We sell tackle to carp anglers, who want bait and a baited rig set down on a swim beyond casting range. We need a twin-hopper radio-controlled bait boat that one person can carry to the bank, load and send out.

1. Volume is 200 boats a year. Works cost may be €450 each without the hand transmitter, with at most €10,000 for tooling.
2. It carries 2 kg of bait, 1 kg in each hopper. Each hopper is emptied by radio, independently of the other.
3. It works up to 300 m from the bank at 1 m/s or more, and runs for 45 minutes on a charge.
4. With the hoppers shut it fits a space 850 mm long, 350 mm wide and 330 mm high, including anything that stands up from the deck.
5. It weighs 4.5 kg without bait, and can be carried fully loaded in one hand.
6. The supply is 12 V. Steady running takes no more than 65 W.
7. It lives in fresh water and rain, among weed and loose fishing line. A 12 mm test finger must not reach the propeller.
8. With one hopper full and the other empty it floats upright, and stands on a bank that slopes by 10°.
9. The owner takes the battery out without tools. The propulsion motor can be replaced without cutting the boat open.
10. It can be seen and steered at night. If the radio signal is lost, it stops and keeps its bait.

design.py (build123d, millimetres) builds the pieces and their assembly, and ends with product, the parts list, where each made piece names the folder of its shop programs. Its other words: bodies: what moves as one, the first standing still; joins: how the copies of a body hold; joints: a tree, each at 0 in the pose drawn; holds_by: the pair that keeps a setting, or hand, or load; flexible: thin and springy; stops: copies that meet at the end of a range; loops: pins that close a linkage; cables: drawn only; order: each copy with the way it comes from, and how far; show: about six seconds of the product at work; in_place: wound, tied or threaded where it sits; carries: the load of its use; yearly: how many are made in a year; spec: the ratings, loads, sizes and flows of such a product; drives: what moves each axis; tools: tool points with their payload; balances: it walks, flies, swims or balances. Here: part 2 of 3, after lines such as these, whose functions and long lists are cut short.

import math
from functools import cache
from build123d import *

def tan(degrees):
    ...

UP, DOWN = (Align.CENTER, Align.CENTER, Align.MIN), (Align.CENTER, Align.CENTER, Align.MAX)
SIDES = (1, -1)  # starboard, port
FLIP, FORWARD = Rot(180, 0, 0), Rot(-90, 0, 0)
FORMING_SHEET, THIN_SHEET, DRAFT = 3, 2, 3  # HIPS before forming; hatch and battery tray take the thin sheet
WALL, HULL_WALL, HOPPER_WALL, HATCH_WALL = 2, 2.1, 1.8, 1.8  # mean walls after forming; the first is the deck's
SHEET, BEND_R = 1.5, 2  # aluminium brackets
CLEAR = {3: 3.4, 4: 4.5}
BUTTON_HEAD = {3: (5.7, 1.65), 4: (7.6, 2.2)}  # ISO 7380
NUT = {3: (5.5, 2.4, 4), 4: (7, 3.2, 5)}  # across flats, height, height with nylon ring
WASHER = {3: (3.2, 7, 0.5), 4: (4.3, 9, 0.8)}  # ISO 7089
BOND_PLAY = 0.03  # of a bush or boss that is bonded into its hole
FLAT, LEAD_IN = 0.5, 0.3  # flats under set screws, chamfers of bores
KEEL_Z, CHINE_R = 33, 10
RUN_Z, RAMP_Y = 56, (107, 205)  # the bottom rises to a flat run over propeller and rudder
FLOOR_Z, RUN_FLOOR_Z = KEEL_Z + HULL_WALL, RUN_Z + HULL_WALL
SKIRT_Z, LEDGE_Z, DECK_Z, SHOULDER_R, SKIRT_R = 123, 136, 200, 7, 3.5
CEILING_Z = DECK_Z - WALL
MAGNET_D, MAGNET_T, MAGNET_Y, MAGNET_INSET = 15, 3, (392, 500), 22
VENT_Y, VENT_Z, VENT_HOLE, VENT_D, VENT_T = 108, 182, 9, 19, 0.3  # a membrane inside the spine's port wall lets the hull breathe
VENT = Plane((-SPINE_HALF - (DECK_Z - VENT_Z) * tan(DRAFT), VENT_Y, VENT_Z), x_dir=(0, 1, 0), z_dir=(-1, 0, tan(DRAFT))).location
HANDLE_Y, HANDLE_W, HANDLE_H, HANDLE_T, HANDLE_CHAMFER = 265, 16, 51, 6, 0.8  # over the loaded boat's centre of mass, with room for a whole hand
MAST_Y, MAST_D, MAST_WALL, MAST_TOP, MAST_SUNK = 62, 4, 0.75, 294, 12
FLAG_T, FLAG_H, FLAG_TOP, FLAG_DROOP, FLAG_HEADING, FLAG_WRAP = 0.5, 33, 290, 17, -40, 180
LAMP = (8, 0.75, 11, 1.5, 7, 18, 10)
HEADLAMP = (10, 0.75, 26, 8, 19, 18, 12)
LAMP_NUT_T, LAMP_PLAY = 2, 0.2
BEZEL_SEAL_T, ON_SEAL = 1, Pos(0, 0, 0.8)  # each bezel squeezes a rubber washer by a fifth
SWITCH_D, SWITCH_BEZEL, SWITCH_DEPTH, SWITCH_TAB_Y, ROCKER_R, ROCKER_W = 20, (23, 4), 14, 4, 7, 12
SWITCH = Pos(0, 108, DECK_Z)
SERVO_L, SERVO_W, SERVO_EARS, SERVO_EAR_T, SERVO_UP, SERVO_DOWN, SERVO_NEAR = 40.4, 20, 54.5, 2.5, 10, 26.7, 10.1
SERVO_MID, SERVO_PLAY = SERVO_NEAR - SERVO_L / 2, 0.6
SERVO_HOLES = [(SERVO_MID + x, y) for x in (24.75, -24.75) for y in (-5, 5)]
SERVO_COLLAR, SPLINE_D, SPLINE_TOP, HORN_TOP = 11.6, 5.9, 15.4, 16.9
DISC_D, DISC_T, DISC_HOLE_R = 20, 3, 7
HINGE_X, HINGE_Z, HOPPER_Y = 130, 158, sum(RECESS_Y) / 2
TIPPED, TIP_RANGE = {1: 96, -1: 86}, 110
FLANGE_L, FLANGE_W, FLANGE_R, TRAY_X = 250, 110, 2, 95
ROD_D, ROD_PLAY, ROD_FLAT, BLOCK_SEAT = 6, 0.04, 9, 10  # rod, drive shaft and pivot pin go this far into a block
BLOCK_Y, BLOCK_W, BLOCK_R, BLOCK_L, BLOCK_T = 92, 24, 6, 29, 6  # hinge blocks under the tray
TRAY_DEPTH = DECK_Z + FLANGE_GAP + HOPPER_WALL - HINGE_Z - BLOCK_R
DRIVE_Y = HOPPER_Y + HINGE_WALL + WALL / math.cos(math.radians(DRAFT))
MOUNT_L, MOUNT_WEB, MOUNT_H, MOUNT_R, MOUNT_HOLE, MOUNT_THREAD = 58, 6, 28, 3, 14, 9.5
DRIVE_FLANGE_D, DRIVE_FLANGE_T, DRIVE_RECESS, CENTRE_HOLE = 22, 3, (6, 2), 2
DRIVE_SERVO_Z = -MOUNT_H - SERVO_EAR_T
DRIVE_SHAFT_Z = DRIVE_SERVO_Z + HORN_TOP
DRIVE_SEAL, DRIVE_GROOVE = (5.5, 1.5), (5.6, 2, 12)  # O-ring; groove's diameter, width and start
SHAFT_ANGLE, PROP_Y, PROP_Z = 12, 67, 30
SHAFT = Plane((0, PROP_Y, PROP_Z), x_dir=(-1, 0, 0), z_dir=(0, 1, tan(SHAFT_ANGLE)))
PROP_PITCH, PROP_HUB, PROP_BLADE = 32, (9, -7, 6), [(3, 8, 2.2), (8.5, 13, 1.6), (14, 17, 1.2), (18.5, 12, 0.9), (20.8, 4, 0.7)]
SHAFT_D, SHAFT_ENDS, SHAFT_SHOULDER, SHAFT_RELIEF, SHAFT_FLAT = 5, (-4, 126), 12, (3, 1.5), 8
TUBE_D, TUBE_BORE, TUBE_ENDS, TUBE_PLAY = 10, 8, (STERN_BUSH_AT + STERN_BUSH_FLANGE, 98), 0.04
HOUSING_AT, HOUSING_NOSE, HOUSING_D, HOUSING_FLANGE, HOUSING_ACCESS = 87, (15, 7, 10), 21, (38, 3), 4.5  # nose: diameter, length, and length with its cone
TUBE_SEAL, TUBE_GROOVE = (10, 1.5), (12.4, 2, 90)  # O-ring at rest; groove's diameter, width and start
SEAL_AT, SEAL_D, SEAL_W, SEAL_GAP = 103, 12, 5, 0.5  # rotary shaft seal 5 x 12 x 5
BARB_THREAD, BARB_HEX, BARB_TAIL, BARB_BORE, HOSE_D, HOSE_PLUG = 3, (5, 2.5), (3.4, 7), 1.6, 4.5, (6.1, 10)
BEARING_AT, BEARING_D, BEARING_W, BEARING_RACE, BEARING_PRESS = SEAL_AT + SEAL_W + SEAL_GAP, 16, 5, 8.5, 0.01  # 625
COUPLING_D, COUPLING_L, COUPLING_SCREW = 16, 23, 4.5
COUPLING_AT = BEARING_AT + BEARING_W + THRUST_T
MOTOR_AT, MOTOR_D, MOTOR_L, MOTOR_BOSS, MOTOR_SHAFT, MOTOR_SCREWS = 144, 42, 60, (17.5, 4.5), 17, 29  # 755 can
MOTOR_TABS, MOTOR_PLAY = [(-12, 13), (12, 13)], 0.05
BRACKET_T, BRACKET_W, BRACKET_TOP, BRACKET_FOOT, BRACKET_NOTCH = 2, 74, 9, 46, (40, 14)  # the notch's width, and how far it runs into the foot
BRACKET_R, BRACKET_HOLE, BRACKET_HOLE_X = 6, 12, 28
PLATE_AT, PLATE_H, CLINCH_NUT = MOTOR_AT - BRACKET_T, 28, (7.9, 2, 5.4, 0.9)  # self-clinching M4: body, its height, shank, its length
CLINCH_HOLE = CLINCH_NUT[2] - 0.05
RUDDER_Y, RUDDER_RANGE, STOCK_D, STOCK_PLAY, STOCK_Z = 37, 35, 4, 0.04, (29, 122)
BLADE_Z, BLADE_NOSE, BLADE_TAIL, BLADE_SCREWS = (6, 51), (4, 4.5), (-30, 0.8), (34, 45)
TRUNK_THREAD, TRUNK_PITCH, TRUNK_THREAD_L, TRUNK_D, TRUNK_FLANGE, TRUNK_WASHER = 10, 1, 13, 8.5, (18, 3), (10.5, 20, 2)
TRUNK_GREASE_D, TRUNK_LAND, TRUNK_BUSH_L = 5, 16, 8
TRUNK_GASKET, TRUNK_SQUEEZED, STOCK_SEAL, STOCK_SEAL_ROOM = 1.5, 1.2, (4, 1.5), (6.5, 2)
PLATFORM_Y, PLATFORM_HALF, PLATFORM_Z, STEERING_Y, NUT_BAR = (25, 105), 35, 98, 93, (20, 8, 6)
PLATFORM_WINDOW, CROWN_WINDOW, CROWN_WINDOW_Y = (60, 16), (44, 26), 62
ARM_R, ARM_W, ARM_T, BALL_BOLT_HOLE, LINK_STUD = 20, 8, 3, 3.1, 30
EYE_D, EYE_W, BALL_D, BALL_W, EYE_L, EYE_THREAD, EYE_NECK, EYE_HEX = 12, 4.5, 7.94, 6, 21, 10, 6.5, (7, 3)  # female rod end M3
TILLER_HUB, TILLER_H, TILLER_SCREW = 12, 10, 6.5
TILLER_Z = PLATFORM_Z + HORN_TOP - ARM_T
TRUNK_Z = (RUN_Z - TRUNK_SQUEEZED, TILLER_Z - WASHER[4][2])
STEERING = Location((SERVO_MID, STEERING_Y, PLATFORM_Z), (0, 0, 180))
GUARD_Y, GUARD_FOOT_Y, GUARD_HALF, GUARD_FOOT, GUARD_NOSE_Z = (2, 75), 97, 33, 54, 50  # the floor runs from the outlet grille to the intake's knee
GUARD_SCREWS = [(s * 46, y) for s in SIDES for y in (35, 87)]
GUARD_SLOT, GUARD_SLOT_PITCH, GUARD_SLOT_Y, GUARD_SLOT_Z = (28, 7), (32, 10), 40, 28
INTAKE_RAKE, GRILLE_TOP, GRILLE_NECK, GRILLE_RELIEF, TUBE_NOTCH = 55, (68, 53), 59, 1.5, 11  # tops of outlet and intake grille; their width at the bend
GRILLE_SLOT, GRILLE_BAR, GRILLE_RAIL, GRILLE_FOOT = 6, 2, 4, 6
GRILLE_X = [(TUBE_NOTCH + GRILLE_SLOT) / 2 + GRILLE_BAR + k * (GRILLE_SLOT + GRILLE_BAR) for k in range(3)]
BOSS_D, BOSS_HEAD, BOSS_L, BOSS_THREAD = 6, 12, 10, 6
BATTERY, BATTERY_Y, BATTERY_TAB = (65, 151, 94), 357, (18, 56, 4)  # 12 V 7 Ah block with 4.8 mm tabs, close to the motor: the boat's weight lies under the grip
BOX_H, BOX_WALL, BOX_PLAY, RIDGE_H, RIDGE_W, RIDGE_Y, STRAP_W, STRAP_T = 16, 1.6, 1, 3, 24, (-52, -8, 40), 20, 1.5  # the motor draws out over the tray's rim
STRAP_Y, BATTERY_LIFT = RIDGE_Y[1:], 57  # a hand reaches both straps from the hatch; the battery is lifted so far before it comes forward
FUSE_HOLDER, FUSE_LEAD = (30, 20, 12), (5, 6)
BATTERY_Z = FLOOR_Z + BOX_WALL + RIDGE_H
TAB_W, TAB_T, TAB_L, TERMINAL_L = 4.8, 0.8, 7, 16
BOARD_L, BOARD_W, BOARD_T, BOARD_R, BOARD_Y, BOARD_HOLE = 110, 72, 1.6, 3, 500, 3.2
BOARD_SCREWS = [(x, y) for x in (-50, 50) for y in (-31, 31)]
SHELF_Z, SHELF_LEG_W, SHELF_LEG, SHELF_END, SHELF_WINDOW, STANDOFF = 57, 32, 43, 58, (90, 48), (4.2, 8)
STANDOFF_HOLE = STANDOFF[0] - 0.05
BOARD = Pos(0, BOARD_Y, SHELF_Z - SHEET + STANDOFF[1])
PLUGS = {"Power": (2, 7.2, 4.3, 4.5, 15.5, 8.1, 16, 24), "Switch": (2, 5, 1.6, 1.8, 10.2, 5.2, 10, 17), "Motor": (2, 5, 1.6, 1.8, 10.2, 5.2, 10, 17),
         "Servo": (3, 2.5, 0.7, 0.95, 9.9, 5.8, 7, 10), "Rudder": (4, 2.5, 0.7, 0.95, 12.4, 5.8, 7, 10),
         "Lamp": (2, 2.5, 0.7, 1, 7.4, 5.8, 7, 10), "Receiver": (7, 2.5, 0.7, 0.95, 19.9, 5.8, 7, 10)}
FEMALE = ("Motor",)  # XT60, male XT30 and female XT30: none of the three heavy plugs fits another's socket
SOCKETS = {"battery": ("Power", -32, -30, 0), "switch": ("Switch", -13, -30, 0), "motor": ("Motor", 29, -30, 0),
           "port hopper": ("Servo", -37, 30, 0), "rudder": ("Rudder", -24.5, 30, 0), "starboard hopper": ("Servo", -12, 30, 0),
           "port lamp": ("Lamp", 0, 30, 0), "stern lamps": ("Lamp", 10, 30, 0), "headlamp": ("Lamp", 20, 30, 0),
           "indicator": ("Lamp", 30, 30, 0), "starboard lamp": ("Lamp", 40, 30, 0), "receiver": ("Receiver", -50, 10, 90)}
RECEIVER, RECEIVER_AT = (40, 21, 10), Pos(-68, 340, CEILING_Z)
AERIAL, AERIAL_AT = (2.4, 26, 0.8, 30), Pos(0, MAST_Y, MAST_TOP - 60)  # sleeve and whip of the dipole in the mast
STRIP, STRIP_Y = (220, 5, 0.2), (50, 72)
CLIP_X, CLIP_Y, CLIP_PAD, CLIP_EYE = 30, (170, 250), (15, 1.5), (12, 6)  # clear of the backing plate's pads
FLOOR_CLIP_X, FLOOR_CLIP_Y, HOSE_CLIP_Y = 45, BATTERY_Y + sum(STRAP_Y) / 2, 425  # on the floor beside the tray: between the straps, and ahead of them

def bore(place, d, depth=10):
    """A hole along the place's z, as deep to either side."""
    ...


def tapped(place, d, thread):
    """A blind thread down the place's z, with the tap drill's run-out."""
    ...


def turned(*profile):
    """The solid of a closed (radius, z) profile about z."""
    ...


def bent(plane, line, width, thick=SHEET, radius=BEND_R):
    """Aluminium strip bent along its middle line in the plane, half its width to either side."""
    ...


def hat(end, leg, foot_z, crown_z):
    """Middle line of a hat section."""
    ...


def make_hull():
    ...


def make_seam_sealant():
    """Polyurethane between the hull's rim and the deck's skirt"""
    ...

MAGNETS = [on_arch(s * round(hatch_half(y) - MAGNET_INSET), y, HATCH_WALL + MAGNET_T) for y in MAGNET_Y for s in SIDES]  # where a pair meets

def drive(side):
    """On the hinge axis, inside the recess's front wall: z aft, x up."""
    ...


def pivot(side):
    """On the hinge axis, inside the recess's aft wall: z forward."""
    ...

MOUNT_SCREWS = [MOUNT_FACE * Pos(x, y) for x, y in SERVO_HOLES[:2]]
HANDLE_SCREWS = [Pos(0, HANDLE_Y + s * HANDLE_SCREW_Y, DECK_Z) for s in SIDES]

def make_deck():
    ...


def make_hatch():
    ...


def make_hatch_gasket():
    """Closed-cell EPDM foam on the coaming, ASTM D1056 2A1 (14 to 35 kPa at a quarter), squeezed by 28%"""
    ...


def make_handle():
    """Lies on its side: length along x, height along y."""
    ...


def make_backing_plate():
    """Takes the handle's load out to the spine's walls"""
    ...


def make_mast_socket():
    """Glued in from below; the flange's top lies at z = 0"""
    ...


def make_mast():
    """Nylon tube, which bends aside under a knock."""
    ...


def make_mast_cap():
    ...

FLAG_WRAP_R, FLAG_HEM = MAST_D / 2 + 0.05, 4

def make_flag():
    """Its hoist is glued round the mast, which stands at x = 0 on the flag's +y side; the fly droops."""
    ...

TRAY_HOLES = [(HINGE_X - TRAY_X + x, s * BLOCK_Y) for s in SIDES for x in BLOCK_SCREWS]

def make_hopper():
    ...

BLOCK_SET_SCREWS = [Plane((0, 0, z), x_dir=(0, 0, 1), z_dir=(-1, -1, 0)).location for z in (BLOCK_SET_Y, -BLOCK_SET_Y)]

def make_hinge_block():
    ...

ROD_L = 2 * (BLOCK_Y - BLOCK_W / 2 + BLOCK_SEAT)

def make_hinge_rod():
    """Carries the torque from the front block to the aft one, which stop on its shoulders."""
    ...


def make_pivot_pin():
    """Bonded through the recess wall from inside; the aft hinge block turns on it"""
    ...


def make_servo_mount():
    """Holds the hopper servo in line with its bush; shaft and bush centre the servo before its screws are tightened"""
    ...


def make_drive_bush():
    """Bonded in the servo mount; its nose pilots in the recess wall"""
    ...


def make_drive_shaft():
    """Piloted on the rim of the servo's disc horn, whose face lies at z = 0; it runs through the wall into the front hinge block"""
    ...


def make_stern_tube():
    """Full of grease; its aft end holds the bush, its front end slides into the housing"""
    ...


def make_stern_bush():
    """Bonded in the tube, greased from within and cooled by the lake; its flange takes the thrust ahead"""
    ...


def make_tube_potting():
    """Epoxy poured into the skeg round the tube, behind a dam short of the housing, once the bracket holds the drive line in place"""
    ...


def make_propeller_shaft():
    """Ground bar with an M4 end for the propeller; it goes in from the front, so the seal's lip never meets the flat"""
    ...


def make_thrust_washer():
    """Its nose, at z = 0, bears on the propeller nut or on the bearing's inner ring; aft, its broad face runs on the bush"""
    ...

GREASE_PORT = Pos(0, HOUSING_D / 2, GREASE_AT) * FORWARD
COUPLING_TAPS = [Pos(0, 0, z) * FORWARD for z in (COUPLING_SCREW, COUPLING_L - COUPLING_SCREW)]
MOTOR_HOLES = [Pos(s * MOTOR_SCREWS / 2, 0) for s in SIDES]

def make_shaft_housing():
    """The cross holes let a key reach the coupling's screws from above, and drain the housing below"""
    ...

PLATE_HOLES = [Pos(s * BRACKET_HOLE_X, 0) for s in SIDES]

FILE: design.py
def make_motor_plate():
    """Clamped between housing and motor; the screws in its ears face the hatch"""
    with BuildPart() as plate:
        with BuildSketch():
            SlotOverall(BRACKET_W, PLATE_H)
            Circle(MOTOR_BOSS[0] / 2 + 0.25, mode=Mode.SUBTRACT)
            with Locations(*MOTOR_HOLES, *PLATE_HOLES):
                Circle(CLEAR[4] / 2, mode=Mode.SUBTRACT)
        extrude(amount=BRACKET_T)
    return plate.part


BRACKET_FACE = SHAFT.offset(PLATE_AT - BRACKET_T / 2)
_top, _mid = BRACKET_FACE.from_local_coords((0, BRACKET_TOP)), BRACKET_FACE.origin
_knee = (_mid.Y + (_mid.Z - FLOOR_Z - BRACKET_T / 2) * tan(SHAFT_ANGLE), FLOOR_Z + BRACKET_T / 2)
BRACKET_LINE = [(_top.Y, _top.Z), _knee, (_knee[0] + BRACKET_FOOT, _knee[1])]
CLINCH_NUTS = [BRACKET_FACE.location * place * FLIP * Pos(0, 0, BRACKET_T / 2) for place in PLATE_HOLES]


def make_motor_bracket():
    """A fork round the housing. It is bonded down while screwed to the drive line, which so is its jig; the adhesive keys through the foot"""
    wide, into = BRACKET_NOTCH
    with BuildPart() as bracket:
        add(bent(Plane.YZ, BRACKET_LINE, BRACKET_W, BRACKET_T))
        with BuildSketch(Plane.XY.offset(FLOOR_Z)):
            with Locations((0, _knee[0] + into)):
                RectangleRounded(wide, 2 * BRACKET_FOOT, BRACKET_R, align=(Align.CENTER, Align.MAX))
        extrude(amount=BRACKET_W, mode=Mode.SUBTRACT)
        short = bracket.edges().filter_by(GeomType.LINE).filter_by(lambda e: abs(e.length - BRACKET_T) < 0.01)
        fillet(short.group_by(Axis.Z)[-1] + bracket.edges().filter_by(Axis.Z).group_by(Axis.Y)[-1], BRACKET_R)
        add([bore(place, CLINCH_HOLE) for place in CLINCH_NUTS], mode=Mode.SUBTRACT)
        add([bore(Pos(x, _knee[0] + (BRACKET_FOOT + into) / 2, FLOOR_Z), BRACKET_HOLE) for x in (-wide / 2, 0, wide / 2)], mode=Mode.SUBTRACT)
    return bracket.part


# ---------------------------------------------------------------- Steering

TRUNK_L = TRUNK_Z[1] - TRUNK_Z[0]
TRUNK_SEAT_Z = TRUNK_L - STOCK_SEAL_ROOM[1] - TRUNK_BUSH_L


def make_rudder_tube():
    """M10 x 1 through the hull, with grease between its land and its bush; its top stands above the loaded waterline"""
    (flange, thick), room, inner, r = TRUNK_FLANGE, STOCK_SEAL_ROOM[0] / 2, STOCK_D / 2, TRUNK_THREAD / 2
    grease, land = TRUNK_GREASE_D / 2, TRUNK_LAND - thick
    return turned((grease, land), (inner, land - (grease - inner) / tan(59)), (inner, LEAD_IN - thick), (inner + LEAD_IN, -thick), (flange / 2, -thick),
                  (flange / 2, 0), (r, 0), (r, TRUNK_THREAD_L - 0.75), (TRUNK_D / 2, TRUNK_THREAD_L), (TRUNK_D / 2, TRUNK_L - 0.3),
                  (TRUNK_D / 2 - 0.3, TRUNK_L), (room, TRUNK_L), (room, TRUNK_SEAT_Z), (grease, TRUNK_SEAT_Z))


def make_rudder_bush():
    """The stock's upper bearing, under the O-ring"""
    r, inner = (STOCK_SEAL_ROOM[0] - BOND_PLAY) / 2, STOCK_D / 2
    return turned((inner + LEAD_IN, 0), (r - LEAD_IN, 0), (r, LEAD_IN), (r, TRUNK_BUSH_L), (inner, TRUNK_BUSH_L), (inner, LEAD_IN))


STOCK_L = STOCK_Z[1] - STOCK_Z[0]
STOCK_FLATS = [(0, BLADE_SCREWS[1] + 4 - STOCK_Z[0]), (STOCK_L - 6, STOCK_L)]


def make_rudder_stock():
    """Ground bar with flats for blade and tiller"""
    with BuildPart() as stock:
        Cylinder((STOCK_D - STOCK_PLAY) / 2, STOCK_L, align=UP)
        chamfer(stock.edges().filter_by(GeomType.CIRCLE), 0.4)
        for start, end in STOCK_FLATS:
            with Locations((0, STOCK_D - FLAT, start)):
                Box(STOCK_D, STOCK_D, end - start, align=UP, mode=Mode.SUBTRACT)
    return stock.part


def blade_outline():
    (fore, big), (aft, small) = BLADE_NOSE, BLADE_TAIL
    lean = Vector(1, 0).rotate(Axis.Z, -math.degrees(math.asin((big - small) / (fore - aft))))
    a, b = Vector(0, fore) + lean * big, Vector(0, aft) + lean * small
    with BuildSketch() as foil:
        with BuildLine():
            Line(b, a)
            ThreePointArc(a, (0, fore + big), (-a.X, a.Y))
            Line((-a.X, a.Y), (-b.X, b.Y))
            ThreePointArc((-b.X, b.Y), (0, aft - small), b)
        make_face()
    return foil.sketch


BLADE_H, BLADE_BORE = BLADE_Z[1] - BLADE_Z[0], BLADE_Z[1] - STOCK_Z[0] + 1.5
BLADE_TAPS = [Pos(0, 0, z - BLADE_Z[1]) * FORWARD for z in BLADE_SCREWS]


def make_rudder_blade():
    """A balanced foil; its top lies at z = 0"""
    with BuildPart() as blade:
        extrude(blade_outline(), amount=BLADE_H, dir=(0, 0, -1))
        CounterSinkHole(STOCK_D / 2, STOCK_D / 2 + LEAD_IN, BLADE_BORE, 90)
        with Locations(*BLADE_TAPS):
            Cylinder(1.5, 10, align=UP, mode=Mode.SUBTRACT)
    return blade.part


def tiller_outline():
    with BuildSketch() as plan:
        SlotCenterPoint((-ARM_R / 2, 0), (0, 0), ARM_W)
        Circle(TILLER_HUB / 2)
        fillet(plan.vertices().filter_by(lambda v: abs(abs(v.Y) - ARM_W / 2) < 0.01 and abs(v.X) < TILLER_HUB / 2), 3.5)
    return plan.sketch


TILLER_TAP = Pos(0, 0, TILLER_SCREW) * FORWARD


def make_tiller():
    """Its arm is as long as the servo's and lies parallel to it"""
    with BuildPart() as tiller:
        extrude(tiller_outline(), amount=ARM_T)
        Cylinder(TILLER_HUB / 2, TILLER_H, align=UP)
        with Locations(FLIP):
            CounterSinkHole(STOCK_D / 2, STOCK_D / 2 + LEAD_IN, TILLER_H, 90)
        with Locations((-ARM_R, 0)):
            Hole(BALL_BOLT_HOLE / 2)
        with Locations(TILLER_TAP):
            Cylinder(1.5, TILLER_HUB, align=UP, mode=Mode.SUBTRACT)
    return tiller.part


GUARD_LINE = hat(GUARD_FOOT, GUARD_HALF, RUN_Z - SHEET / 2, SHEET / 2)
PLATFORM_LINE = hat(GUARD_FOOT, PLATFORM_HALF, RUN_FLOOR_Z + SHEET / 2, PLATFORM_Z - SHEET / 2)
FOOT_R = 5


def saddle(line, ends):
    """A hat section between two y, with rounded feet."""
    with BuildPart() as section:
        add(bent(Plane.XZ.offset(-sum(ends) / 2), line, ends[1] - ends[0]))
        fillet(section.edges().filter_by(Axis.Z).filter_by(lambda e: abs(e.center().X) > GUARD_FOOT - 0.1), FOOT_R)
    return section.part


def make_steering_platform():
    """The servo slides in from the hatch's side; the platform also steadies the rudder tube and backs the guard"""
    with BuildPart() as platform:
        add(saddle(PLATFORM_LINE, PLATFORM_Y))
        with BuildSketch(STEERING):
            with Locations((SERVO_MID, -SERVO_W / 2)):
                RectangleRounded(SERVO_L + SERVO_PLAY, 2 * SERVO_W + SERVO_PLAY, 1)
            with Locations(*SERVO_HOLES):
                Circle(2.1)
        extrude(amount=-SHEET, mode=Mode.SUBTRACT)
        with BuildSketch(Plane.YZ):
            with Locations((sum(PLATFORM_Y) / 2, (RUN_FLOOR_Z + PLATFORM_Z) / 2)):
                SlotOverall(*PLATFORM_WINDOW)
        extrude(amount=GUARD_FOOT, both=True, mode=Mode.SUBTRACT)
        with BuildSketch(Pos(0, CROWN_WINDOW_Y, PLATFORM_Z)):
            RectangleRounded(*CROWN_WINDOW, FOOT_R)
        extrude(amount=-SHEET, mode=Mode.SUBTRACT)
        add(bore(Pos(0, RUDDER_Y, PLATFORM_Z), TRUNK_D + 0.3), mode=Mode.SUBTRACT)
        add([bore(Pos(x, y, RUN_FLOOR_Z), BOSS_D + 1) for x, y in GUARD_SCREWS], mode=Mode.SUBTRACT)
    return platform.part


NUT_BAR_TAPS = [Pos(y, 0, NUT_BAR[2] / 2) for _, y in SERVO_HOLES[:2]]


def make_nut_bar():
    """Bonded under the platform, so that the servo's screws need no loose nuts"""
    with BuildPart() as bar:
        Box(*NUT_BAR)
        with Locations(*NUT_BAR_TAPS):
            Hole(2)
    return bar.part


def make_guard_boss():
    """Bonded through platform and hull; its thread is blind, so the guard comes off from outside and no water follows the screw"""
    r, head, grip = (BOSS_D - BOND_PLAY) / 2, BOSS_HEAD / 2, HULL_WALL + SHEET
    with BuildPart() as boss:
        add(turned((0, 0), (r - LEAD_IN, 0), (r, LEAD_IN), (r, grip), (head, grip), (head, BOSS_L), (0, BOSS_L)))
        add(tapped(FLIP, 3, BOSS_THREAD), mode=Mode.SUBTRACT)
    return boss.part


def setback(angle):
    """From a bend's corner to where its radius ends, along the sheet's middle."""
    return (BEND_R + SHEET / 2) * tan(angle / 2)


def grille_plane(y, angle, toward):
    """The middle of a flap that is folded up from the guard's floor: its bend ends at the origin, and its y runs up the flap."""
    return Plane(Pos(0, y, SHEET / 2) * Rot(0, 0, 90 - 90 * toward) * Rot(angle, 0, 0) * Pos(0, setback(angle)))


OUTLET, INTAKE = grille_plane(GUARD_Y[0], 90, -1), grille_plane(GUARD_Y[1], INTAKE_RAKE, 1)


def grille(plane, top, notched=False):
    """Bars up to the height top, across the whole cage; the intake's notch lets it pass up round the stern tube."""
    long, foot = round((top - plane.origin.Z) / plane.y_dir.Z), (Align.MIN, Align.CENTER)
    middle = long - GRILLE_RAIL
    with BuildSketch() as bars:
        Rectangle(GRILLE_NECK, GRILLE_RELIEF, align=(Align.CENTER, Align.MIN))
        with Locations((0, GRILLE_RELIEF)):
            RectangleRounded(2 * GUARD_HALF + SHEET, long - GRILLE_RELIEF, 2, align=(Align.CENTER, Align.MIN))
        with Locations(*[(s * x, GRILLE_FOOT) for s in SIDES for x in GRILLE_X]):
            SlotOverall(middle - GRILLE_FOOT, GRILLE_SLOT, rotation=90, align=foot, mode=Mode.SUBTRACT)
        if notched:
            notch = round(plane.to_local_coords(plane.intersect(Axis(SHAFT.origin, SHAFT.z_dir))).Y) - TUBE_D
            with Locations((0, notch)):
                SlotOverall(long, TUBE_NOTCH, rotation=90, align=foot, mode=Mode.SUBTRACT)
            middle = notch - GRILLE_RAIL
        with Locations((0, GRILLE_FOOT)):
            SlotOverall(middle - GRILLE_FOOT, GRILLE_SLOT, rotation=90, align=foot, mode=Mode.SUBTRACT)
    return plane * bars.sketch


def guard_side():
    """The cage from the side; its walls end just inside the grilles, and back them."""
    aft, knee, root = GUARD_Y[0] + setback(90), GUARD_Y[1] - setback(INTAKE_RAKE), SHEET + BEND_R + GRILLE_RELIEF
    nose = knee + (GUARD_NOSE_Z - root) / tan(INTAKE_RAKE)
    with BuildSketch() as side:
        Polygon((aft, -1), (knee, -1), (knee, root), (nose, GUARD_NOSE_Z), (GUARD_FOOT_Y, GUARD_NOSE_Z), (GUARD_FOOT_Y, RUN_Z + 1), (aft, RUN_Z + 1), align=None)
        fillet(side.vertices().sort_by(Axis.X)[-1], 2)
    return side.sketch


def make_propeller_guard():
    """A cage of one blank, shut all round propeller and rudder against weed and fingers; the raked intake sheds weed downward"""
    with BuildPart() as guard:
        add(bent(Plane.XZ.offset(-GUARD_FOOT_Y), GUARD_LINE, 2 * GUARD_FOOT_Y))
        extrude(Plane.YZ * guard_side(), amount=2 * GUARD_FOOT, both=True, mode=Mode.INTERSECT)
        fillet(guard.edges().filter_by(Axis.Z).filter_by(lambda e: abs(e.center().X) > GUARD_FOOT - 0.1), FOOT_R)
        outlet, intake = (plane.from_local_coords((0, GRILLE_RELIEF)) for plane in (OUTLET, INTAKE))
        add(bent(Plane.YZ, [(outlet.Y, outlet.Z), *[(y, SHEET / 2) for y in GUARD_Y], (intake.Y, intake.Z)], GRILLE_NECK))
        extrude(grille(OUTLET, GRILLE_TOP[0]), amount=SHEET / 2, both=True)
        extrude(grille(INTAKE, GRILLE_TOP[1], notched=True), amount=SHEET / 2, both=True)
        with BuildSketch(Plane((0, GUARD_SLOT_Y, GUARD_SLOT_Z), x_dir=(0, 1, 0), z_dir=(1, 0, 0))):
            with GridLocations(*GUARD_SLOT_PITCH, 2, 4):
                SlotOverall(*GUARD_SLOT)
        extrude(amount=GUARD_FOOT, both=True, mode=Mode.SUBTRACT)
        with BuildSketch(Plane((0, GUARD_SLOT_Y, 0), x_dir=(0, 1, 0))):
            with GridLocations(*GUARD_SLOT_PITCH, 2, 5):
                SlotOverall(*GUARD_SLOT)
        extrude(amount=SHEET, mode=Mode.SUBTRACT)
        add([bore(Pos(x, y, RUN_Z), CLEAR[3]) for x, y in GUARD_SCREWS], mode=Mode.SUBTRACT)
    return guard.part


# ---------------------------------------------------------------- Battery tray, shelf and board

def box_form(inset, height):
    """The battery tray as a solid; the straps pass under two of its ridges"""
    grow = BOX_PLAY + BOX_WALL - inset + inset * tan(DRAFT)
    with BuildPart() as form:
        with BuildSketch(Plane.XY.offset(inset)):
            RectangleRounded(BATTERY[0] + 2 * grow, BATTERY[1] + 2 * grow, 6.5 - inset)
        extrude(amount=height - inset, taper=-DRAFT)
        fillet(form.edges().group_by(Axis.Z)[0], 5 - inset)
        with BuildSketch(Plane.YZ) as ridges:
            with Locations(*[(y, RIDGE_H + inset) for y in RIDGE_Y]):
                half = RIDGE_W / 2 + inset * tan(22.5)
                Polygon((-half, 0), (-half - 6, -6), (half + 6, -6), (half, 0), align=None)
            fillet(ridges.vertices().group_by(Axis.Y)[-1], 2 + inset)
        extrude(amount=BATTERY[0], both=True, mode=Mode.SUBTRACT)
        fillet(form.edges(Select.NEW), 2.8 - inset)
    return form.part


def make_battery_tray():
    with BuildPart() as tray:
        add(box_form(0, BOX_H))
        add(box_form(BOX_WALL, BOX_H + 1), mode=Mode.SUBTRACT)
    return tray.part


SHELF_LINE = hat(SHELF_END, SHELF_LEG, FLOOR_Z + SHEET / 2, SHELF_Z - SHEET / 2)


def shelf_cutouts():
    with BuildSketch() as holes:
        RectangleRounded(*SHELF_WINDOW, 8)
        with Locations(*BOARD_SCREWS):
            Circle(STANDOFF_HOLE / 2)
    return holes.sketch


def make_board_shelf():
    """Keeps the board above the bilge"""
    with BuildPart() as shelf:
        add(bent(Plane.YZ, SHELF_LINE, SHELF_LEG_W))
        with BuildSketch(Plane.XY.offset(SHELF_Z)):
            RectangleRounded(BOARD_L + 2, BOARD_W + 2, FOOT_R)
        extrude(amount=-SHEET)
        extrude(Pos(0, 0, SHELF_Z) * shelf_cutouts(), amount=SHEET, dir=(0, 0, -1), mode=Mode.SUBTRACT)
    return shelf.part


def poles(kind):
    count, pitch = PLUGS[kind][:2]
    return [(k - (count - 1) / 2) * pitch for k in range(count)]


def socket_place(name):
    _, x, y, turn = SOCKETS[name]
    return Location((x, y, BOARD_T), (0, 0, turn))


def make_control_board():
    """Motor bridge, servo supply, hopper cut-offs, lamp switches and controller"""
    with BuildPart() as board:
        with BuildSketch():
            RectangleRounded(BOARD_L, BOARD_W, BOARD_R)
            with Locations(*BOARD_SCREWS):
                Circle(BOARD_HOLE / 2, mode=Mode.SUBTRACT)
            for kind, x, y, turn in SOCKETS.values():
                with Locations(*[Location((x, y), turn) * Pos(pole, 0) for pole in poles(kind)]):
                    Circle(PLUGS[kind][3] / 2, mode=Mode.SUBTRACT)
        extrude(amount=BOARD_T)
    return board.part


# ---------------------------------------------------------------- Bought parts

def make_screw(d, length):
    """ISO 7380 button head."""
    head, high = BUTTON_HEAD[d]
    with BuildPart() as screw:
        with BuildSketch(Plane.XZ):
            with BuildLine():
                Polyline((0.38 * d, high), (0, high), (0, -length), (0.38 * d, -length), (d / 2, 0.12 * d - length), (d / 2, 0), (head / 2, 0), (head / 2, 0.15 * high))
                RadiusArc((head / 2, 0.15 * high), (0.38 * d, high), -head * 0.6)
            make_face()
        revolve()
        with BuildSketch(Plane.XY.offset(high)):
            RegularPolygon(d / 4 + 0.25, 6, major_radius=False)
        extrude(amount=-0.6 * high, mode=Mode.SUBTRACT)
    return screw.part


def make_set_screw(d, length):
    """ISO 4026."""
    with BuildPart() as screw:
        Cylinder(d / 2, length, align=DOWN)
        chamfer(screw.edges().group_by(Axis.Z)[0], 0.12 * d)
        with BuildSketch():
            RegularPolygon(d / 4, 6, major_radius=False)
        extrude(amount=-0.39 * length, mode=Mode.SUBTRACT)
    return screw.part


def make_nut(d, flats, high, ring=0):
    """Hexagon nut; ring is the whole height of one with a nylon insert."""
    with BuildPart() as nut:
        with BuildSketch():
            RegularPolygon(flats / 2, 6, major_radius=False)
        extrude(amount=high)
        edge = flats * 0.06
        add(turned((0, 0), (flats / 2, 0), (flats * 0.6, edge), (flats * 0.6, high - edge), (flats / 2, high), (0, high)), mode=Mode.INTERSECT)
        if ring:
            with Locations((0, 0, high)):
                Cone(flats * 0.47, flats * 0.4, ring - high, align=UP)
        Hole(d / 2)
    return nut.part


def make_ring(inner, outer, thick):
    """Washer, bearing ring or standoff."""
    with BuildPart() as ring:
        Cylinder(outer / 2, thick, align=UP)
        Hole(inner / 2)
    return ring.part


def make_o_ring(inner, cord):
    with BuildPart() as ring:
        Torus((inner + cord) / 2, cord / 2)
    return ring.part


def make_shaft_seal():
    """DIN 3760 form A; the air side lies at z = 0, and lip and rim are drawn a little into what they press on."""
    lip, rim = SHAFT_D / 2 - 0.15, SEAL_D / 2 + 0.1
    with BuildPart() as seal:
        with BuildSketch(Plane.XZ):
            Polygon((rim - 0.4, 0), (rim, 0.5), (rim, SEAL_W - 0.5), (rim - 0.4, SEAL_W), (rim - 1, SEAL_W), (rim - 1, 1.4), (lip + 1.6, 1.4), (lip + 1.4, 2.2),
                    (lip + 1.6, 4.6), (lip + 1, 4.6), (lip, 3.6), (lip + 1, 1.4), (lip + 1.1, 0), align=None)
            with Locations((lip + 1.7, 3.3)):
                Circle(0.4)  # garter spring
        revolve()
    return seal.part


def make_bearing_outer_ring():
    with BuildPart() as ring:
        add(make_ring(BEARING_RACE + 0.1, BEARING_D, BEARING_W))
        chamfer(ring.edges().filter_by(GeomType.CIRCLE).group_by(SortBy.RADIUS)[-1], 0.3)
    return ring.part


def make_clinch_nut():
    body, high, shank, deep = CLINCH_NUT
    return turned((2, -deep), (shank / 2, -deep), (shank / 2, 0), (body / 2, 0), (body / 2, high), (2, high))


def make_grease_barb():
    (flats, high), (tail, long) = BARB_HEX, BARB_TAIL
    with BuildPart() as barb:
        with BuildSketch():
            RegularPolygon(flats / 2, 6, major_radius=False)
        extrude(amount=high)
        Cylinder(BARB_THREAD / 2, 1.5 * BARB_THREAD, align=DOWN)
        add(turned((0, high), (tail / 2 - 0.3, high), (tail / 2 - 0.3, high + long / 2), (tail / 2, high + long / 2), (tail / 2 - 0.4, high + long), (0, high + long)))
        Hole(BARB_BORE / 2)
    return barb.part


def make_hose_plug():
    """Shuts the grease hose; a syringe takes its place once a season."""
    with BuildPart() as plug:
        Cylinder(HOSE_PLUG[0] / 2, HOSE_PLUG[1])
        chamfer(plug.edges().filter_by(GeomType.CIRCLE), 0.6)
        Cylinder(BARB_TAIL[0] / 2, HOSE_PLUG[1] / 2 + BARB_TAIL[1], align=UP)
    return plug.part


def make_magnet():
    with BuildPart() as magnet:
        Cylinder(MAGNET_D / 2, MAGNET_T, align=UP)
        chamfer(magnet.edges().filter_by(GeomType.CIRCLE), 0.2)
    return magnet.part


def make_vent():
    """Passes air and stops water, so that sun and cold water neither lift the hatch nor draw on the seals"""
    with BuildPart() as membrane:
        Cylinder(VENT_D / 2, VENT_T, align=DOWN)
    return membrane.part


def make_servo():
    with BuildPart() as case:
        with Locations((SERVO_MID, 0, -SERVO_DOWN)):
            Box(SERVO_L, SERVO_W, SERVO_UP + SERVO_DOWN, align=UP)
        fillet(case.edges().filter_by(Axis.Z), 1)
        with BuildSketch(Plane.XY.offset(-19), Plane.XY.offset(5)):
            with Locations((SERVO_MID, 0)):
                Rectangle(SERVO_L + 1, SERVO_W + 1)
                Rectangle(SERVO_L - 0.8, SERVO_W - 0.8, mode=Mode.SUBTRACT)
        extrude(amount=0.3, mode=Mode.SUBTRACT)  # seams
        with BuildSketch():
            with Locations((SERVO_MID, 0)):
                RectangleRounded(SERVO_EARS, SERVO_W, 1.6)
            with Locations(*SERVO_HOLES):
                Circle(2.2, mode=Mode.SUBTRACT)
        extrude(amount=SERVO_EAR_T)
        with BuildSketch(Plane.XY.offset(SERVO_UP)):
            Circle(6.5)
            with Locations((-8, 0)):
                Circle(5)
        extrude(amount=SERVO_COLLAR - SERVO_UP)
        with Locations((0, 0, SERVO_COLLAR)):
            Hole(SPLINE_D / 2 + 0.05, 4)
    return case.part


def make_servo_output():
    with BuildPart() as output:
        with Locations((0, 0, SPLINE_TOP)):
            Cylinder(SPLINE_D / 2, SPLINE_TOP - SERVO_COLLAR + 3.95, align=DOWN)
            with PolarLocations(SPLINE_D / 2, 25):
                Box(0.6, 0.3, 3.2, align=DOWN, mode=Mode.SUBTRACT)
            Hole(1.5, 6)
    return output.part


def make_horn(disc):
    """The servo's tapped disc, or its arm."""
    with BuildPart() as horn:
        with BuildSketch(Plane.XY.offset(HORN_TOP)):
            if disc:
                Circle(DISC_D / 2)
            else:
                SlotCenterPoint((ARM_R / 2, 0), (0, 0), ARM_W)
            with PolarLocations(DISC_HOLE_R if disc else ARM_R, 4 if disc else 1):
                Circle(1.5 if disc else BALL_BOLT_HOLE / 2, mode=Mode.SUBTRACT)
        extrude(amount=-DISC_T if disc else -ARM_T)
        if disc:
            chamfer(horn.faces().sort_by(Axis.Z)[-1].outer_wire().edges(), LEAD_IN)
        with Locations((0, 0, HORN_TOP)):
            Cylinder(4.5, HORN_TOP - SERVO_COLLAR - 0.5, align=DOWN)
            Hole(1.6)
        Cylinder(SPLINE_D / 2, SPLINE_TOP, align=UP, mode=Mode.SUBTRACT)
    return horn.part

def make_rod_end():
    """The ball's centre is the origin, its bore runs along y, the shank points to -z."""
    with BuildPart() as eye:
        Cylinder(EYE_D / 2, EYE_W, rotation=(90, 0, 0))
        fillet(eye.edges().filter_by(GeomType.CIRCLE), 0.15 * EYE_W)
        with BuildSketch(Plane.XY.offset(-EYE_L)):
            RegularPolygon(EYE_HEX[0] / 2, 6, major_radius=False)
        extrude(amount=EYE_HEX[1])
        with Locations((0, 0, -EYE_L)):
            Cylinder(EYE_NECK / 2, EYE_L - 5, align=UP)
            Cylinder(1.5, EYE_THREAD, align=UP, mode=Mode.SUBTRACT)
        with Locations(*[Pos(0, s * EYE_W / 2) * FORWARD for s in SIDES]):
            Cylinder(0.35 * BALL_D + 0.15 * EYE_D, 0.1 * EYE_W, mode=Mode.SUBTRACT)  # the race lies below the eye's faces
        Sphere(BALL_D / 2 + 0.03, mode=Mode.SUBTRACT)
    return eye.part


def make_rod_end_ball():
    with BuildPart() as ball:
        Sphere(BALL_D / 2)
        Box(BALL_D, BALL_W, BALL_D, mode=Mode.INTERSECT)
        Cylinder(1.5, BALL_W, rotation=(90, 0, 0), mode=Mode.SUBTRACT)
    return ball.part


def make_steering_rod():
    """M3 studding; the rod ends set its length."""
    with BuildPart() as stud:
        Cylinder(1.5, LINK_STUD, align=DOWN)
    return stud.part


def make_motor():
    """755 can: its face at z = 0, two M4 holes 29 apart."""
    with BuildPart() as can:
        Cylinder(MOTOR_D / 2, MOTOR_L, align=UP)
        fillet(can.edges().filter_by(GeomType.CIRCLE), 1.5)
        with Locations((0, 0, 16)):
            Cylinder(MOTOR_D / 2 + 1, 28, align=UP)  # flux ring
        Cylinder(MOTOR_BOSS[0] / 2, MOTOR_BOSS[1], align=DOWN)
        with Locations((0, 0, 9), (0, 0, MOTOR_L - 9)):
            with PolarLocations(MOTOR_D / 2, 4, 45):
                Box(8, 12, 5, mode=Mode.SUBTRACT)  # cooling windows
        with Locations(*[(x, y, MOTOR_L) for x, y in MOTOR_TABS]):
            Box(TAB_T, TAB_W, TAB_L, align=UP)
        with GridLocations(MOTOR_SCREWS, 0, 2, 1):
            Cylinder(2, 5.5, align=UP, mode=Mode.SUBTRACT)
        Hole(SHAFT_D / 2 + 0.03)
    return can.part


def make_motor_rotor():
    with BuildPart() as rotor:
        with Locations((0, 0, -MOTOR_SHAFT)):
            Cylinder(SHAFT_D / 2, MOTOR_SHAFT + MOTOR_L + 8, align=UP)
        with Locations((0, SHAFT_D - FLAT, -MOTOR_SHAFT)):
            Box(SHAFT_D, SHAFT_D, 11, align=UP, mode=Mode.SUBTRACT)
        with Locations((0, 0, MOTOR_L + 0.1)):
            Cylinder(5, 6, align=UP)
        with Locations((0, 0, MOTOR_L + 6)):
            Cylinder(14, 1, align=UP)
            with PolarLocations(9, 9):
                Box(9.8, 1, 5, align=DOWN)  # cooling fan
    return rotor.part


def make_coupling():
    with BuildPart() as coupling:
        Cylinder(COUPLING_D / 2, COUPLING_L, align=UP)
        chamfer(coupling.edges().filter_by(GeomType.CIRCLE), 0.5)
        Hole(SHAFT_D / 2)
        for k, z in enumerate((8.5, 10.5, 12.5, 14.5)):
            with Locations(Location((0, 0, z), (0, 0, 90 * k)) * Pos(4.5, 0)):
                Box(COUPLING_D, COUPLING_D + 1, 0.5, mode=Mode.SUBTRACT)  # the slits that let it flex
        with Locations(*COUPLING_TAPS):
            Cylinder(1.5, COUPLING_D, align=UP, mode=Mode.SUBTRACT)
    return coupling.part


def make_propeller():
    """Three blades, 42 across, left-handed so that running ahead tightens its M4 insert."""
    hub, aft, fore = PROP_HUB
    with BuildPart() as blade:
        for r, chord, thick in PROP_BLADE:
            with BuildSketch(Plane.YZ.offset(r)):
                Ellipse(chord / 2, thick / 2, rotation=-min(math.degrees(math.atan(PROP_PITCH / (2 * math.pi * r))), 55))
        loft()
    with BuildPart() as propeller:
        add(turned((0, aft - 6), (1, aft - 6), (hub / 2, aft), (hub / 2, fore), (0, fore)))
        with PolarLocations(0, 3, 90):
            add(blade.part)
        with Locations((0, 0, fore)):
            Hole(2, fore - SHAFT_ENDS[0] + 1.5)
    return propeller.part


def make_lamp(size):
    thread, _, bezel, high, lens, barrel, _ = size
    with BuildPart() as lamp:
        Cylinder(bezel / 2, high, align=UP)
        chamfer(lamp.edges().group_by(Axis.Z)[-1], min(high / 3, 1.5))
        Cylinder(thread / 2, barrel, align=DOWN)
        with Locations((0, 0, high)):
            Hole(lens / 2, high * 0.7)
    return lamp.part


def make_bezel_seal(thread, bezel):
    with BuildPart() as seal:
        Cylinder(bezel / 2, BEZEL_SEAL_T, align=DOWN)
        Hole(thread / 2)
    return seal.part


def make_lens(size):
    high, lens = size[3:5]
    with BuildPart() as dome:
        with Locations((0, 0, high * 0.3)):
            Cylinder(lens / 2 - 0.03, high * 0.7 + lens / 5, align=UP)
        fillet(dome.edges().group_by(Axis.Z)[-1], lens / 4)
    return dome.part


def make_switch():
    bezel, high = SWITCH_BEZEL
    with BuildPart() as body:
        Cylinder(bezel / 2, high, align=UP)
        fillet(body.edges().group_by(Axis.Z)[-1], 1.5)
        Cylinder(SWITCH_D / 2, SWITCH_DEPTH, align=DOWN)
        with Locations((0, 0, 1)):
            Cylinder(ROCKER_R + 0.05, ROCKER_W + 0.1, rotation=(0, 90, 0), mode=Mode.SUBTRACT)
        with Locations(*[(0, s * SWITCH_TAB_Y, -SWITCH_DEPTH) for s in SIDES]):
            Box(TAB_W, TAB_T, TAB_L + 1, align=DOWN)
    return body.part


def make_switch_rocker():
    with BuildPart() as rocker:
        with BuildSketch(Plane.YZ):
            Circle(ROCKER_R)
            Polygon((0, 4.5), (10, 8), (-10, 8), (-10, 4.5), align=None, mode=Mode.SUBTRACT)
        extrude(amount=ROCKER_W / 2, both=True)
    return rocker.part


def make_switch_nut():
    with BuildPart() as nut:
        with BuildSketch():
            Circle(SWITCH_D / 2 + 4)
            with PolarLocations(SWITCH_D / 2 + 6.5, 8):
                Circle(4, mode=Mode.SUBTRACT)
            Circle(SWITCH_D / 2, mode=Mode.SUBTRACT)
        extrude(amount=4)
    return nut.part


def make_battery():
    x, y, high = BATTERY_TAB
    with BuildPart() as battery:
        with BuildSketch():
            RectangleRounded(*BATTERY[:2], 3)
        extrude(amount=BATTERY[2])
        with BuildSketch(Plane.XY.offset(BATTERY[2] - 14)):
            RectangleRounded(BATTERY[0] + 2, BATTERY[1] + 2, 3)
            RectangleRounded(BATTERY[0] - 1, BATTERY[1] - 1, 3, mode=Mode.SUBTRACT)
        extrude(amount=0.6, mode=Mode.SUBTRACT)  # the lid's seam
        with Locations(*[(s * x, y, BATTERY[2]) for s in SIDES]):
            Box(8, 6, high + 1, align=UP)
            with Locations((0, 3 + TAB_L / 2, high)):
                Box(TAB_W, TAB_L + 2, TAB_T)
    return battery.part


def make_terminal():
    """Insulated receptacle for a 4.8 x 0.8 tab, whose tip lies at z = 0; the wire leaves along +z."""
    with BuildPart() as terminal:
        with BuildSketch(Plane.XY.offset(1 - TAB_L)):
            SlotOverall(TAB_W + 3, 3.6)
        extrude(amount=TAB_L + 1)
        Cylinder(2.2, TERMINAL_L - TAB_L, align=UP)
        Box(TAB_W, TAB_T - 0.04, TAB_L, align=DOWN, mode=Mode.SUBTRACT)
    return terminal.part


def make_fuse_holder():
    """In the battery's plus lead, which enters and leaves along x; the cap covers a mini blade fuse."""
    with BuildPart() as holder:
        Box(*FUSE_HOLDER, align=UP)
        fillet(holder.edges().filter_by(Axis.Y), 2)
        with Locations((0, 0, FUSE_HOLDER[2] / 2)):
            Cylinder(FUSE_LEAD[0] / 2, FUSE_HOLDER[0] + 2 * FUSE_LEAD[1], rotation=(0, 90, 0))
    return holder.part


def make_strap():
    """Round the battery and under a ridge of the tray."""
    half, top = BATTERY[0] / 2, BOX_WALL + RIDGE_H + BATTERY[2]
    foot, rim = half + BOX_PLAY + BOX_WALL + 0.3, half + BOX_PLAY + BOX_WALL + BOX_H * tan(DRAFT) + 0.05
    side = [(foot, RIDGE_H), (rim, BOX_H), (half, top)]
    with BuildPart() as strap:
        with BuildSketch(Plane.XZ):
            inside = Polygon(*side, *[(-x, z) for x, z in side[::-1]], align=None, mode=Mode.PRIVATE)
            offset(inside, STRAP_T)
            add(inside, mode=Mode.SUBTRACT)
        extrude(amount=STRAP_W / 2, both=True)
    return strap.part


def plug_plan(kind, inset):
    """Two cut corners, at the first pole, key the plug; on the XT plugs that pole is minus."""
    length, width = PLUGS[kind][4:6]
    with BuildSketch() as plan:
        Rectangle(length - 2 * inset, width - 2 * inset)
        chamfer(plan.vertices().group_by(Axis.X)[0], 1.4 - inset / 2)
    return plan.sketch


def shroud(kind):
    """A connector's male half, its back at z = 0."""
    pin, high = PLUGS[kind][2], PLUGS[kind][6]
    with BuildPart() as half:
        extrude(plug_plan(kind, 0), amount=high)
        extrude(Pos(0, 0, 2) * plug_plan(kind, 0.8), amount=high, mode=Mode.SUBTRACT)
        with Locations(*[(x, 0) for x in poles(kind)]):
            Cylinder(pin / 2, high - 1, align=UP)
    return half.part


def sleeves(kind):
    """The female half, as it sits in the male one."""
    pin, high, top = PLUGS[kind][2], *PLUGS[kind][6:]
    with BuildPart() as half:
        extrude(Pos(0, 0, 2) * plug_plan(kind, 0.8), amount=top - 2)
        extrude(Pos(0, 0, high) * plug_plan(kind, 0), amount=top - high)
        with Locations(*[(x, 0) for x in poles(kind)]):
            Cylinder(pin / 2, high, align=UP, mode=Mode.SUBTRACT)
    return half.part


def make_socket(kind):
    with BuildPart() as socket:
        add(sleeves(kind).mirror(Plane.XY.offset(PLUGS[kind][-1] / 2)) if kind in FEMALE else shroud(kind))
        with Locations(*[(x, 0) for x in poles(kind)]):
            Cylinder(PLUGS[kind][2] / 2, 3, align=DOWN)
    return socket.part


def make_plug(kind):
    return shroud(kind).mirror(Plane.XY.offset(PLUGS[kind][-1] / 2)) if kind in FEMALE else sleeves(kind)


def make_receiver():
    with BuildPart() as receiver:
        Box(*RECEIVER, align=DOWN)
        fillet(receiver.edges().filter_by(Axis.Z), 2)
        chamfer(receiver.edges().group_by(Axis.Z)[0], 1)
    return receiver.part


def make_aerial():
    sleeve, long, whip, reach = AERIAL
    with BuildPart() as aerial:
        Cylinder(sleeve / 2, long, align=UP)
        Cylinder(whip / 2, long + reach, align=UP)
    return aerial.part


def make_conductor_strip():
    with BuildPart() as strip:
        Box(*STRIP, align=DOWN)
    return strip.part


def make_cable_clip():
    (pad, thick), (wide, high) = CLIP_PAD, CLIP_EYE
    with BuildPart() as clip:
        with BuildSketch():
            RectangleRounded(pad, pad, 2)
        extrude(amount=-thick)
        with BuildSketch(Plane.XZ):
            with Locations((0, -thick - high / 2)):
                RectangleRounded(wide + 2, high + 2, 2)
                RectangleRounded(wide, high, 1, mode=Mode.SUBTRACT)
        extrude(amount=2, both=True)
    return clip.part


# ---------------------------------------------------------------- Places

def along(s):
    return SHAFT.location * Pos(0, 0, s)


def hinge(side):
    """The hopper's frame on its hinge: x outboard and z up when it is shut."""
    return Pos(side * HINGE_X, HOPPER_Y, HINGE_Z) * Rot(0, side * TIPPED[side], 0) * Rot(0, 0, 90 - 90 * side)


def tray(side):
    return hinge(side) * Pos(TRAY_X - HINGE_X, 0, BLOCK_R + TRAY_DEPTH)


def blocks(side):
    """Front and aft hinge block."""
    return [hinge(side) * Pos(0, side * y) * Rot(90, 0, 0) for y in (BLOCK_Y, -BLOCK_Y)]


def set_screws(side):
    """On the drive shaft and on both ends of the rod; the last tapped hole takes the pivot pin's grease."""
    return [block * tap for block in blocks(side) for tap in BLOCK_SET_SCREWS[::-side]][:3]


def axle(side, z):
    """What turns with a hopper, with x toward its set screws."""
    return drive(side) * Rot(0, 0, side * (135 - TIPPED[side])) * Pos(0, 0, z)


def sockets(kind):
    return [BOARD * socket_place(name) for name, (its, *_) in SOCKETS.items() if its == kind]


HOPPER_SERVOS = [drive(s) * Pos(0, 0, DRIVE_SERVO_Z) for s in SIDES]
RUDDER = Pos(0, RUDDER_Y)
BATTERY_AT = Pos(0, BATTERY_Y, BATTERY_Z)
FUSE_AT = BATTERY_AT * Pos(0, STRAP_Y[1], BATTERY[2] + STRAP_T)
BATTERY_TERMINALS = [BATTERY_AT * Pos(s * BATTERY_TAB[0], BATTERY_TAB[1] + TAB_L + 4, BATTERY[2] + BATTERY_TAB[2]) * FORWARD for s in SIDES]
SWITCH_TERMINALS = [SWITCH * ON_SEAL * Pos(0, s * SWITCH_TAB_Y, -SWITCH_DEPTH - TAB_L - 1) * FLIP for s in SIDES]
LAMP_NUT = Pos(0, 0, -WALL - LAMP_NUT_T)
ARM_ENDS = [RUDDER * Pos(-ARM_R, 0, TILLER_Z + ARM_T), Pos(STEERING.position + Vector(-ARM_R, 0, HORN_TOP))]  # on top of tiller and horn
BALLS = [end * Pos(0, 0, WASHER[3][2] + BALL_W / 2) for end in ARM_ENDS]
LINK = BALLS[1].position - BALLS[0].position
ROD_ENDS = [Plane(ball.position, x_dir=Vector(0, 0, 1).cross(LINK * -s), z_dir=LINK * -s).location for s, ball in zip(SIDES, BALLS)]
RAMP = Plane((0, sum(RAMP_Y) / 2, (RUN_Z + KEEL_Z) / 2), x_dir=(1, 0, 0), z_dir=(0, RUN_Z - KEEL_Z, RAMP_Y[1] - RAMP_Y[0])).offset(HULL_WALL)
HULL_CLIPS = [RAMP.location * Pos(-CLIP_X, 0) * FLIP,
              *[Pos(s * FLOOR_CLIP_X, y, FLOOR_Z) * Rot(0, 180, 0) for s, y in ((1, FLOOR_CLIP_Y), (-1, FLOOR_CLIP_Y), (-1, HOSE_CLIP_Y))]]
HOSE_END = HULL_CLIPS[-1] * Pos(-2, 0, -CLIP_PAD[1] - CLIP_EYE[1] / 2) * Rot(90, 0, 0)

if __name__ == "__main__":
    servo, servo_output, disc_horn, hopper = make_servo(), make_servo_output(), make_horn(True), make_hopper()
    hinge_block, hinge_rod, pivot_pin, servo_mount = make_hinge_block(), make_hinge_rod(), make_pivot_pin(), make_servo_mount()
    drive_bush, drive_shaft, thrust_washer, guard_boss, nut_bar = make_drive_bush(), make_drive_shaft(), make_thrust_washer(), make_guard_boss(), make_nut_bar()
    m3x6, m3x8, m3x14, m4x8, m4x10, m4x12 = (make_screw(*size) for size in ((3, 6), (3, 8), (3, 14), (4, 8), (4, 10), (4, 12)))
    set_m3x5, set_m4x5, clinch_nut = make_set_screw(3, 5), make_set_screw(4, 5), make_clinch_nut()
    lock_m3, thin_m3, washer_m3, washer_m4 = make_nut(3, *NUT[3]), make_nut(3, NUT[3][0], 1.5), make_ring(*WASHER[3]), make_ring(*WASHER[4])
    drive_seal, standoff = make_o_ring(*DRIVE_SEAL), make_ring(3, *STANDOFF)
    magnet, rod_end, rod_end_ball = make_magnet(), make_rod_end(), make_rod_end_ball()
    lamp, lens, lamp_seal = make_lamp(LAMP), make_lens(LAMP), make_bezel_seal(LAMP[0], LAMP[2])
    lamp_nut, big_lamp_nut = (make_nut(size[0], size[-1], LAMP_NUT_T) for size in (LAMP, HEADLAMP))
    strap, terminal, strip, clip = make_strap(), make_terminal(), make_conductor_strip(), make_cable_clip()
    socket, plug = {kind: make_socket(kind) for kind in PLUGS}, {kind: make_plug(kind) for kind in PLUGS}
    assembly = Compound(children=[
        Location() * make_hull(),  # Hull-1
        Location() * make_deck(),  # Deck-1
        Location() * make_seam_sealant(),  # Seam sealant-1
        Location() * make_hatch(),  # Hatch-1
        Location() * make_hatch_gasket(),  # Hatch gasket-1
        *[place * Pos(0, 0, -MAGNET_T) * magnet for place in MAGNETS],  # Deck magnet
        *[place * magnet for place in MAGNETS],  # Hatch magnet
        VENT * Pos(0, 0, -WALL) * make_vent(),  # Vent-1
        Pos(0, HANDLE_Y, DECK_Z) * Rot(0, 0, 90) * Rot(90, 0, 0) * make_handle(),  # Handle-1
        Pos(0, HANDLE_Y, CEILING_Z - SHEET) * make_backing_plate(),  # Backing plate-1
        *[place * Pos(0, 0, -WALL - SHEET) * FLIP * m4x12 for place in HANDLE_SCREWS],  # Handle screw
        Pos(0, MAST_Y, CEILING_Z) * make_mast_socket(),  # Mast socket-1
        Pos(0, MAST_Y, DECK_Z - MAST_SUNK) * make_mast(),  # Mast-1
        Pos(0, MAST_Y, MAST_TOP) * make_mast_cap(),  # Mast cap-1
        Pos(0, MAST_Y, FLAG_TOP) * Rot(0, 0, FLAG_HEADING) * Pos(0, -FLAG_WRAP_R - FLAG_T / 2) * make_flag(),  # Flag-1
        *[tray(s) * hopper for s in SIDES],  # Hopper
        *[place * hinge_block for s in SIDES for place in blocks(s)],  # Hinge block
        *[tray(s) * Pos(x, s * y, HOPPER_WALL - TRAY_DEPTH) * washer_m3 for s in SIDES for x, y in TRAY_HOLES],  # Hopper washer
        *[tray(s) * Pos(x, s * y, HOPPER_WALL + WASHER[3][2] - TRAY_DEPTH) * m3x8 for s in SIDES for x, y in TRAY_HOLES],  # Hopper screw
        *[place * Pos(0, 0, ROD_D / 2 - FLAT + 5) * set_m4x5 for s in SIDES for place in set_screws(s)],  # Hinge set screw
        *[axle(s, DRIVE_Y - HOPPER_Y - ROD_L / 2) * hinge_rod for s in SIDES],  # Hinge rod
        *[pivot(s) * pivot_pin for s in SIDES],  # Pivot pin
        *[drive(s) * servo_mount for s in SIDES],  # Servo mount
        *[drive(s) * Pos(0, 0, -MOUNT_WEB) * drive_bush for s in SIDES],  # Drive bush
        *[drive(s) * place * Pos(0, 0, WALL) * washer_m4 for s in SIDES for place in MOUNT_SCREWS],  # Mount washer
        *[drive(s) * place * Pos(0, 0, WALL + WASHER[4][2]) * m4x10 for s in SIDES for place in MOUNT_SCREWS],  # Mount screw
        *[axle(s, DRIVE_SHAFT_Z) * drive_shaft for s in SIDES],  # Drive shaft
        *[axle(s, DRIVE_SHAFT_Z + DRIVE_GROOVE[2] + DRIVE_GROOVE[1] / 2) * drive_seal for s in SIDES],  # Drive seal
        *[axle(s, DRIVE_SHAFT_Z + DRIVE_FLANGE_T) * Pos(0, y * DISC_HOLE_R) * m3x6 for s in SIDES for y in SIDES],  # Flange screw
        *[place * servo for place in HOPPER_SERVOS],  # Hopper servo
        *[axle(s, DRIVE_SERVO_Z) * servo_output for s in SIDES],  # Hopper servo output
        *[axle(s, DRIVE_SERVO_Z) * disc_horn for s in SIDES],  # Disc horn
        STEERING * servo,  # Rudder servo-1
        STEERING * servo_output,  # Rudder servo output-1
        STEERING * make_horn(False),  # Steering horn-1
        *[place * Pos(0, 0, HORN_TOP) * m3x6 for place in (*[axle(s, DRIVE_SERVO_Z) for s in SIDES], STEERING)],  # Horn screw
        *[place * Pos(x, y) * FLIP * m4x10 for place in HOPPER_SERVOS for x, y in SERVO_HOLES],  # Servo screw
        *[STEERING * Pos(x, y, SERVO_EAR_T) * m4x10 for x, y in SERVO_HOLES],  # Servo screw
        *[STEERING * Pos(x, 0, -SHEET - NUT_BAR[2] / 2) * Rot(0, 0, 90) * nut_bar for x, _ in SERVO_HOLES[::2]],  # Nut bar
        along(TUBE_ENDS[0]) * make_stern_tube(),  # Stern tube-1
        Location() * make_tube_potting(),  # Tube potting-1
        along(TUBE_ENDS[0]) * make_stern_bush(),  # Stern bush-1
        along(0) * make_shaft_housing(),  # Shaft housing-1
        along(TUBE_GROOVE[2] + TUBE_GROOVE[1] / 2) * make_o_ring(*TUBE_SEAL),  # Tube seal-1
        along(SEAL_AT + SEAL_W) * FLIP * make_shaft_seal(),  # Shaft seal-1
        along(BEARING_AT) * make_bearing_outer_ring(),  # Bearing outer ring-1
        along(BEARING_AT) * make_ring(SHAFT_D, BEARING_RACE, BEARING_W),  # Bearing inner ring-1
        along(0) * GREASE_PORT * make_grease_barb(),  # Grease barb-1
        HOSE_END * make_hose_plug(),  # Hose plug-1
        *[along(s) * thrust_washer for s in (SHAFT_SHOULDER, BEARING_AT + BEARING_W)],  # Thrust washer
        along(0) * make_propeller_shaft(),  # Propeller shaft-1
        along(PROP_HUB[2]) * make_nut(4, NUT[4][0], SHAFT_SHOULDER - PROP_HUB[2]),  # Propeller nut-1
        along(0) * make_propeller(),  # Propeller-1
        along(COUPLING_AT) * make_coupling(),  # Coupling-1
        *[along(COUPLING_AT) * tap * Pos(0, 0, SHAFT_D / 2 - FLAT + 5) * set_m3x5 for tap in COUPLING_TAPS],  # Coupling set screw
        along(MOTOR_AT) * make_motor(),  # Motor-1
        along(MOTOR_AT) * make_motor_rotor(),  # Motor rotor-1
        Location() * make_motor_bracket(),  # Motor bracket-1
        along(PLATE_AT) * make_motor_plate(),  # Motor plate-1
        *[along(PLATE_AT - HOUSING_FLANGE[1]) * place * FLIP * m4x10 for place in MOTOR_HOLES],  # Motor screw
        *[place * clinch_nut for place in CLINCH_NUTS],  # Clinch nut
        *[along(MOTOR_AT) * place * m4x8 for place in PLATE_HOLES],  # Plate screw
        RUDDER * Pos(0, 0, TRUNK_Z[0]) * make_rudder_tube(),  # Rudder tube-1
        RUDDER * Pos(0, 0, TRUNK_Z[0] + TRUNK_SEAT_Z) * make_rudder_bush(),  # Rudder bush-1
        RUDDER * Pos(0, 0, TRUNK_Z[0]) * make_ring(TRUNK_THREAD, TRUNK_FLANGE[0], TRUNK_GASKET),  # Rudder tube gasket-1
        RUDDER * Pos(0, 0, RUN_FLOOR_Z) * make_ring(*TRUNK_WASHER),  # Rudder tube washer-1
        RUDDER * Pos(0, 0, RUN_FLOOR_Z + TRUNK_WASHER[2]) * make_nut(TRUNK_THREAD, 16, 5),  # Rudder tube nut-1
        RUDDER * Pos(0, 0, TRUNK_Z[1] - STOCK_SEAL_ROOM[1] / 2) * make_o_ring(*STOCK_SEAL),  # Stock seal-1
        RUDDER * Pos(0, 0, TRUNK_Z[1]) * washer_m4,  # Tiller washer-1
        RUDDER * Pos(0, 0, STOCK_Z[0]) * make_rudder_stock(),  # Rudder stock-1
        RUDDER * Pos(0, 0, BLADE_Z[1]) * make_rudder_blade(),  # Rudder blade-1
        RUDDER * Pos(0, 0, TILLER_Z) * make_tiller(),  # Tiller-1
        *[RUDDER * Pos(0, STOCK_D / 2 - FLAT + 5, z) * FORWARD * set_m3x5 for z in (*BLADE_SCREWS, TILLER_Z + TILLER_SCREW)],  # Rudder set screw
        ROD_ENDS[0] * Pos(0, 0, (LINK_STUD - LINK.length) / 2) * make_steering_rod(),  # Steering rod-1
        *[place * rod_end for place in ROD_ENDS],  # Rod end
        *[place * Pos(0, 0, -EYE_L) * FLIP * thin_m3 for place in ROD_ENDS],  # Rod nut
        *[place * rod_end_ball for place in ROD_ENDS],  # Rod end ball
        *[place * washer_m3 for place in ARM_ENDS],  # Link washer
        *[place * Pos(0, 0, BALL_W / 2) * m3x14 for place in BALLS],  # Link screw
        *[place * Pos(0, 0, -ARM_T) * FLIP * lock_m3 for place in ARM_ENDS],  # Link nut
        Location() * make_steering_platform(),  # Steering platform-1
        Location() * make_propeller_guard(),  # Propeller guard-1
        *[Pos(x, y, RUN_Z) * guard_boss for x, y in GUARD_SCREWS],  # Guard boss
        *[Pos(x, y, RUN_Z - SHEET) * FLIP * m3x6 for x, y in GUARD_SCREWS],  # Guard screw
        Pos(0, BATTERY_Y, FLOOR_Z) * make_battery_tray(),  # Battery tray-1
        BATTERY_AT * make_battery(),  # Battery-1
        *[Pos(0, BATTERY_Y + y, FLOOR_Z) * strap for y in STRAP_Y],  # Battery strap
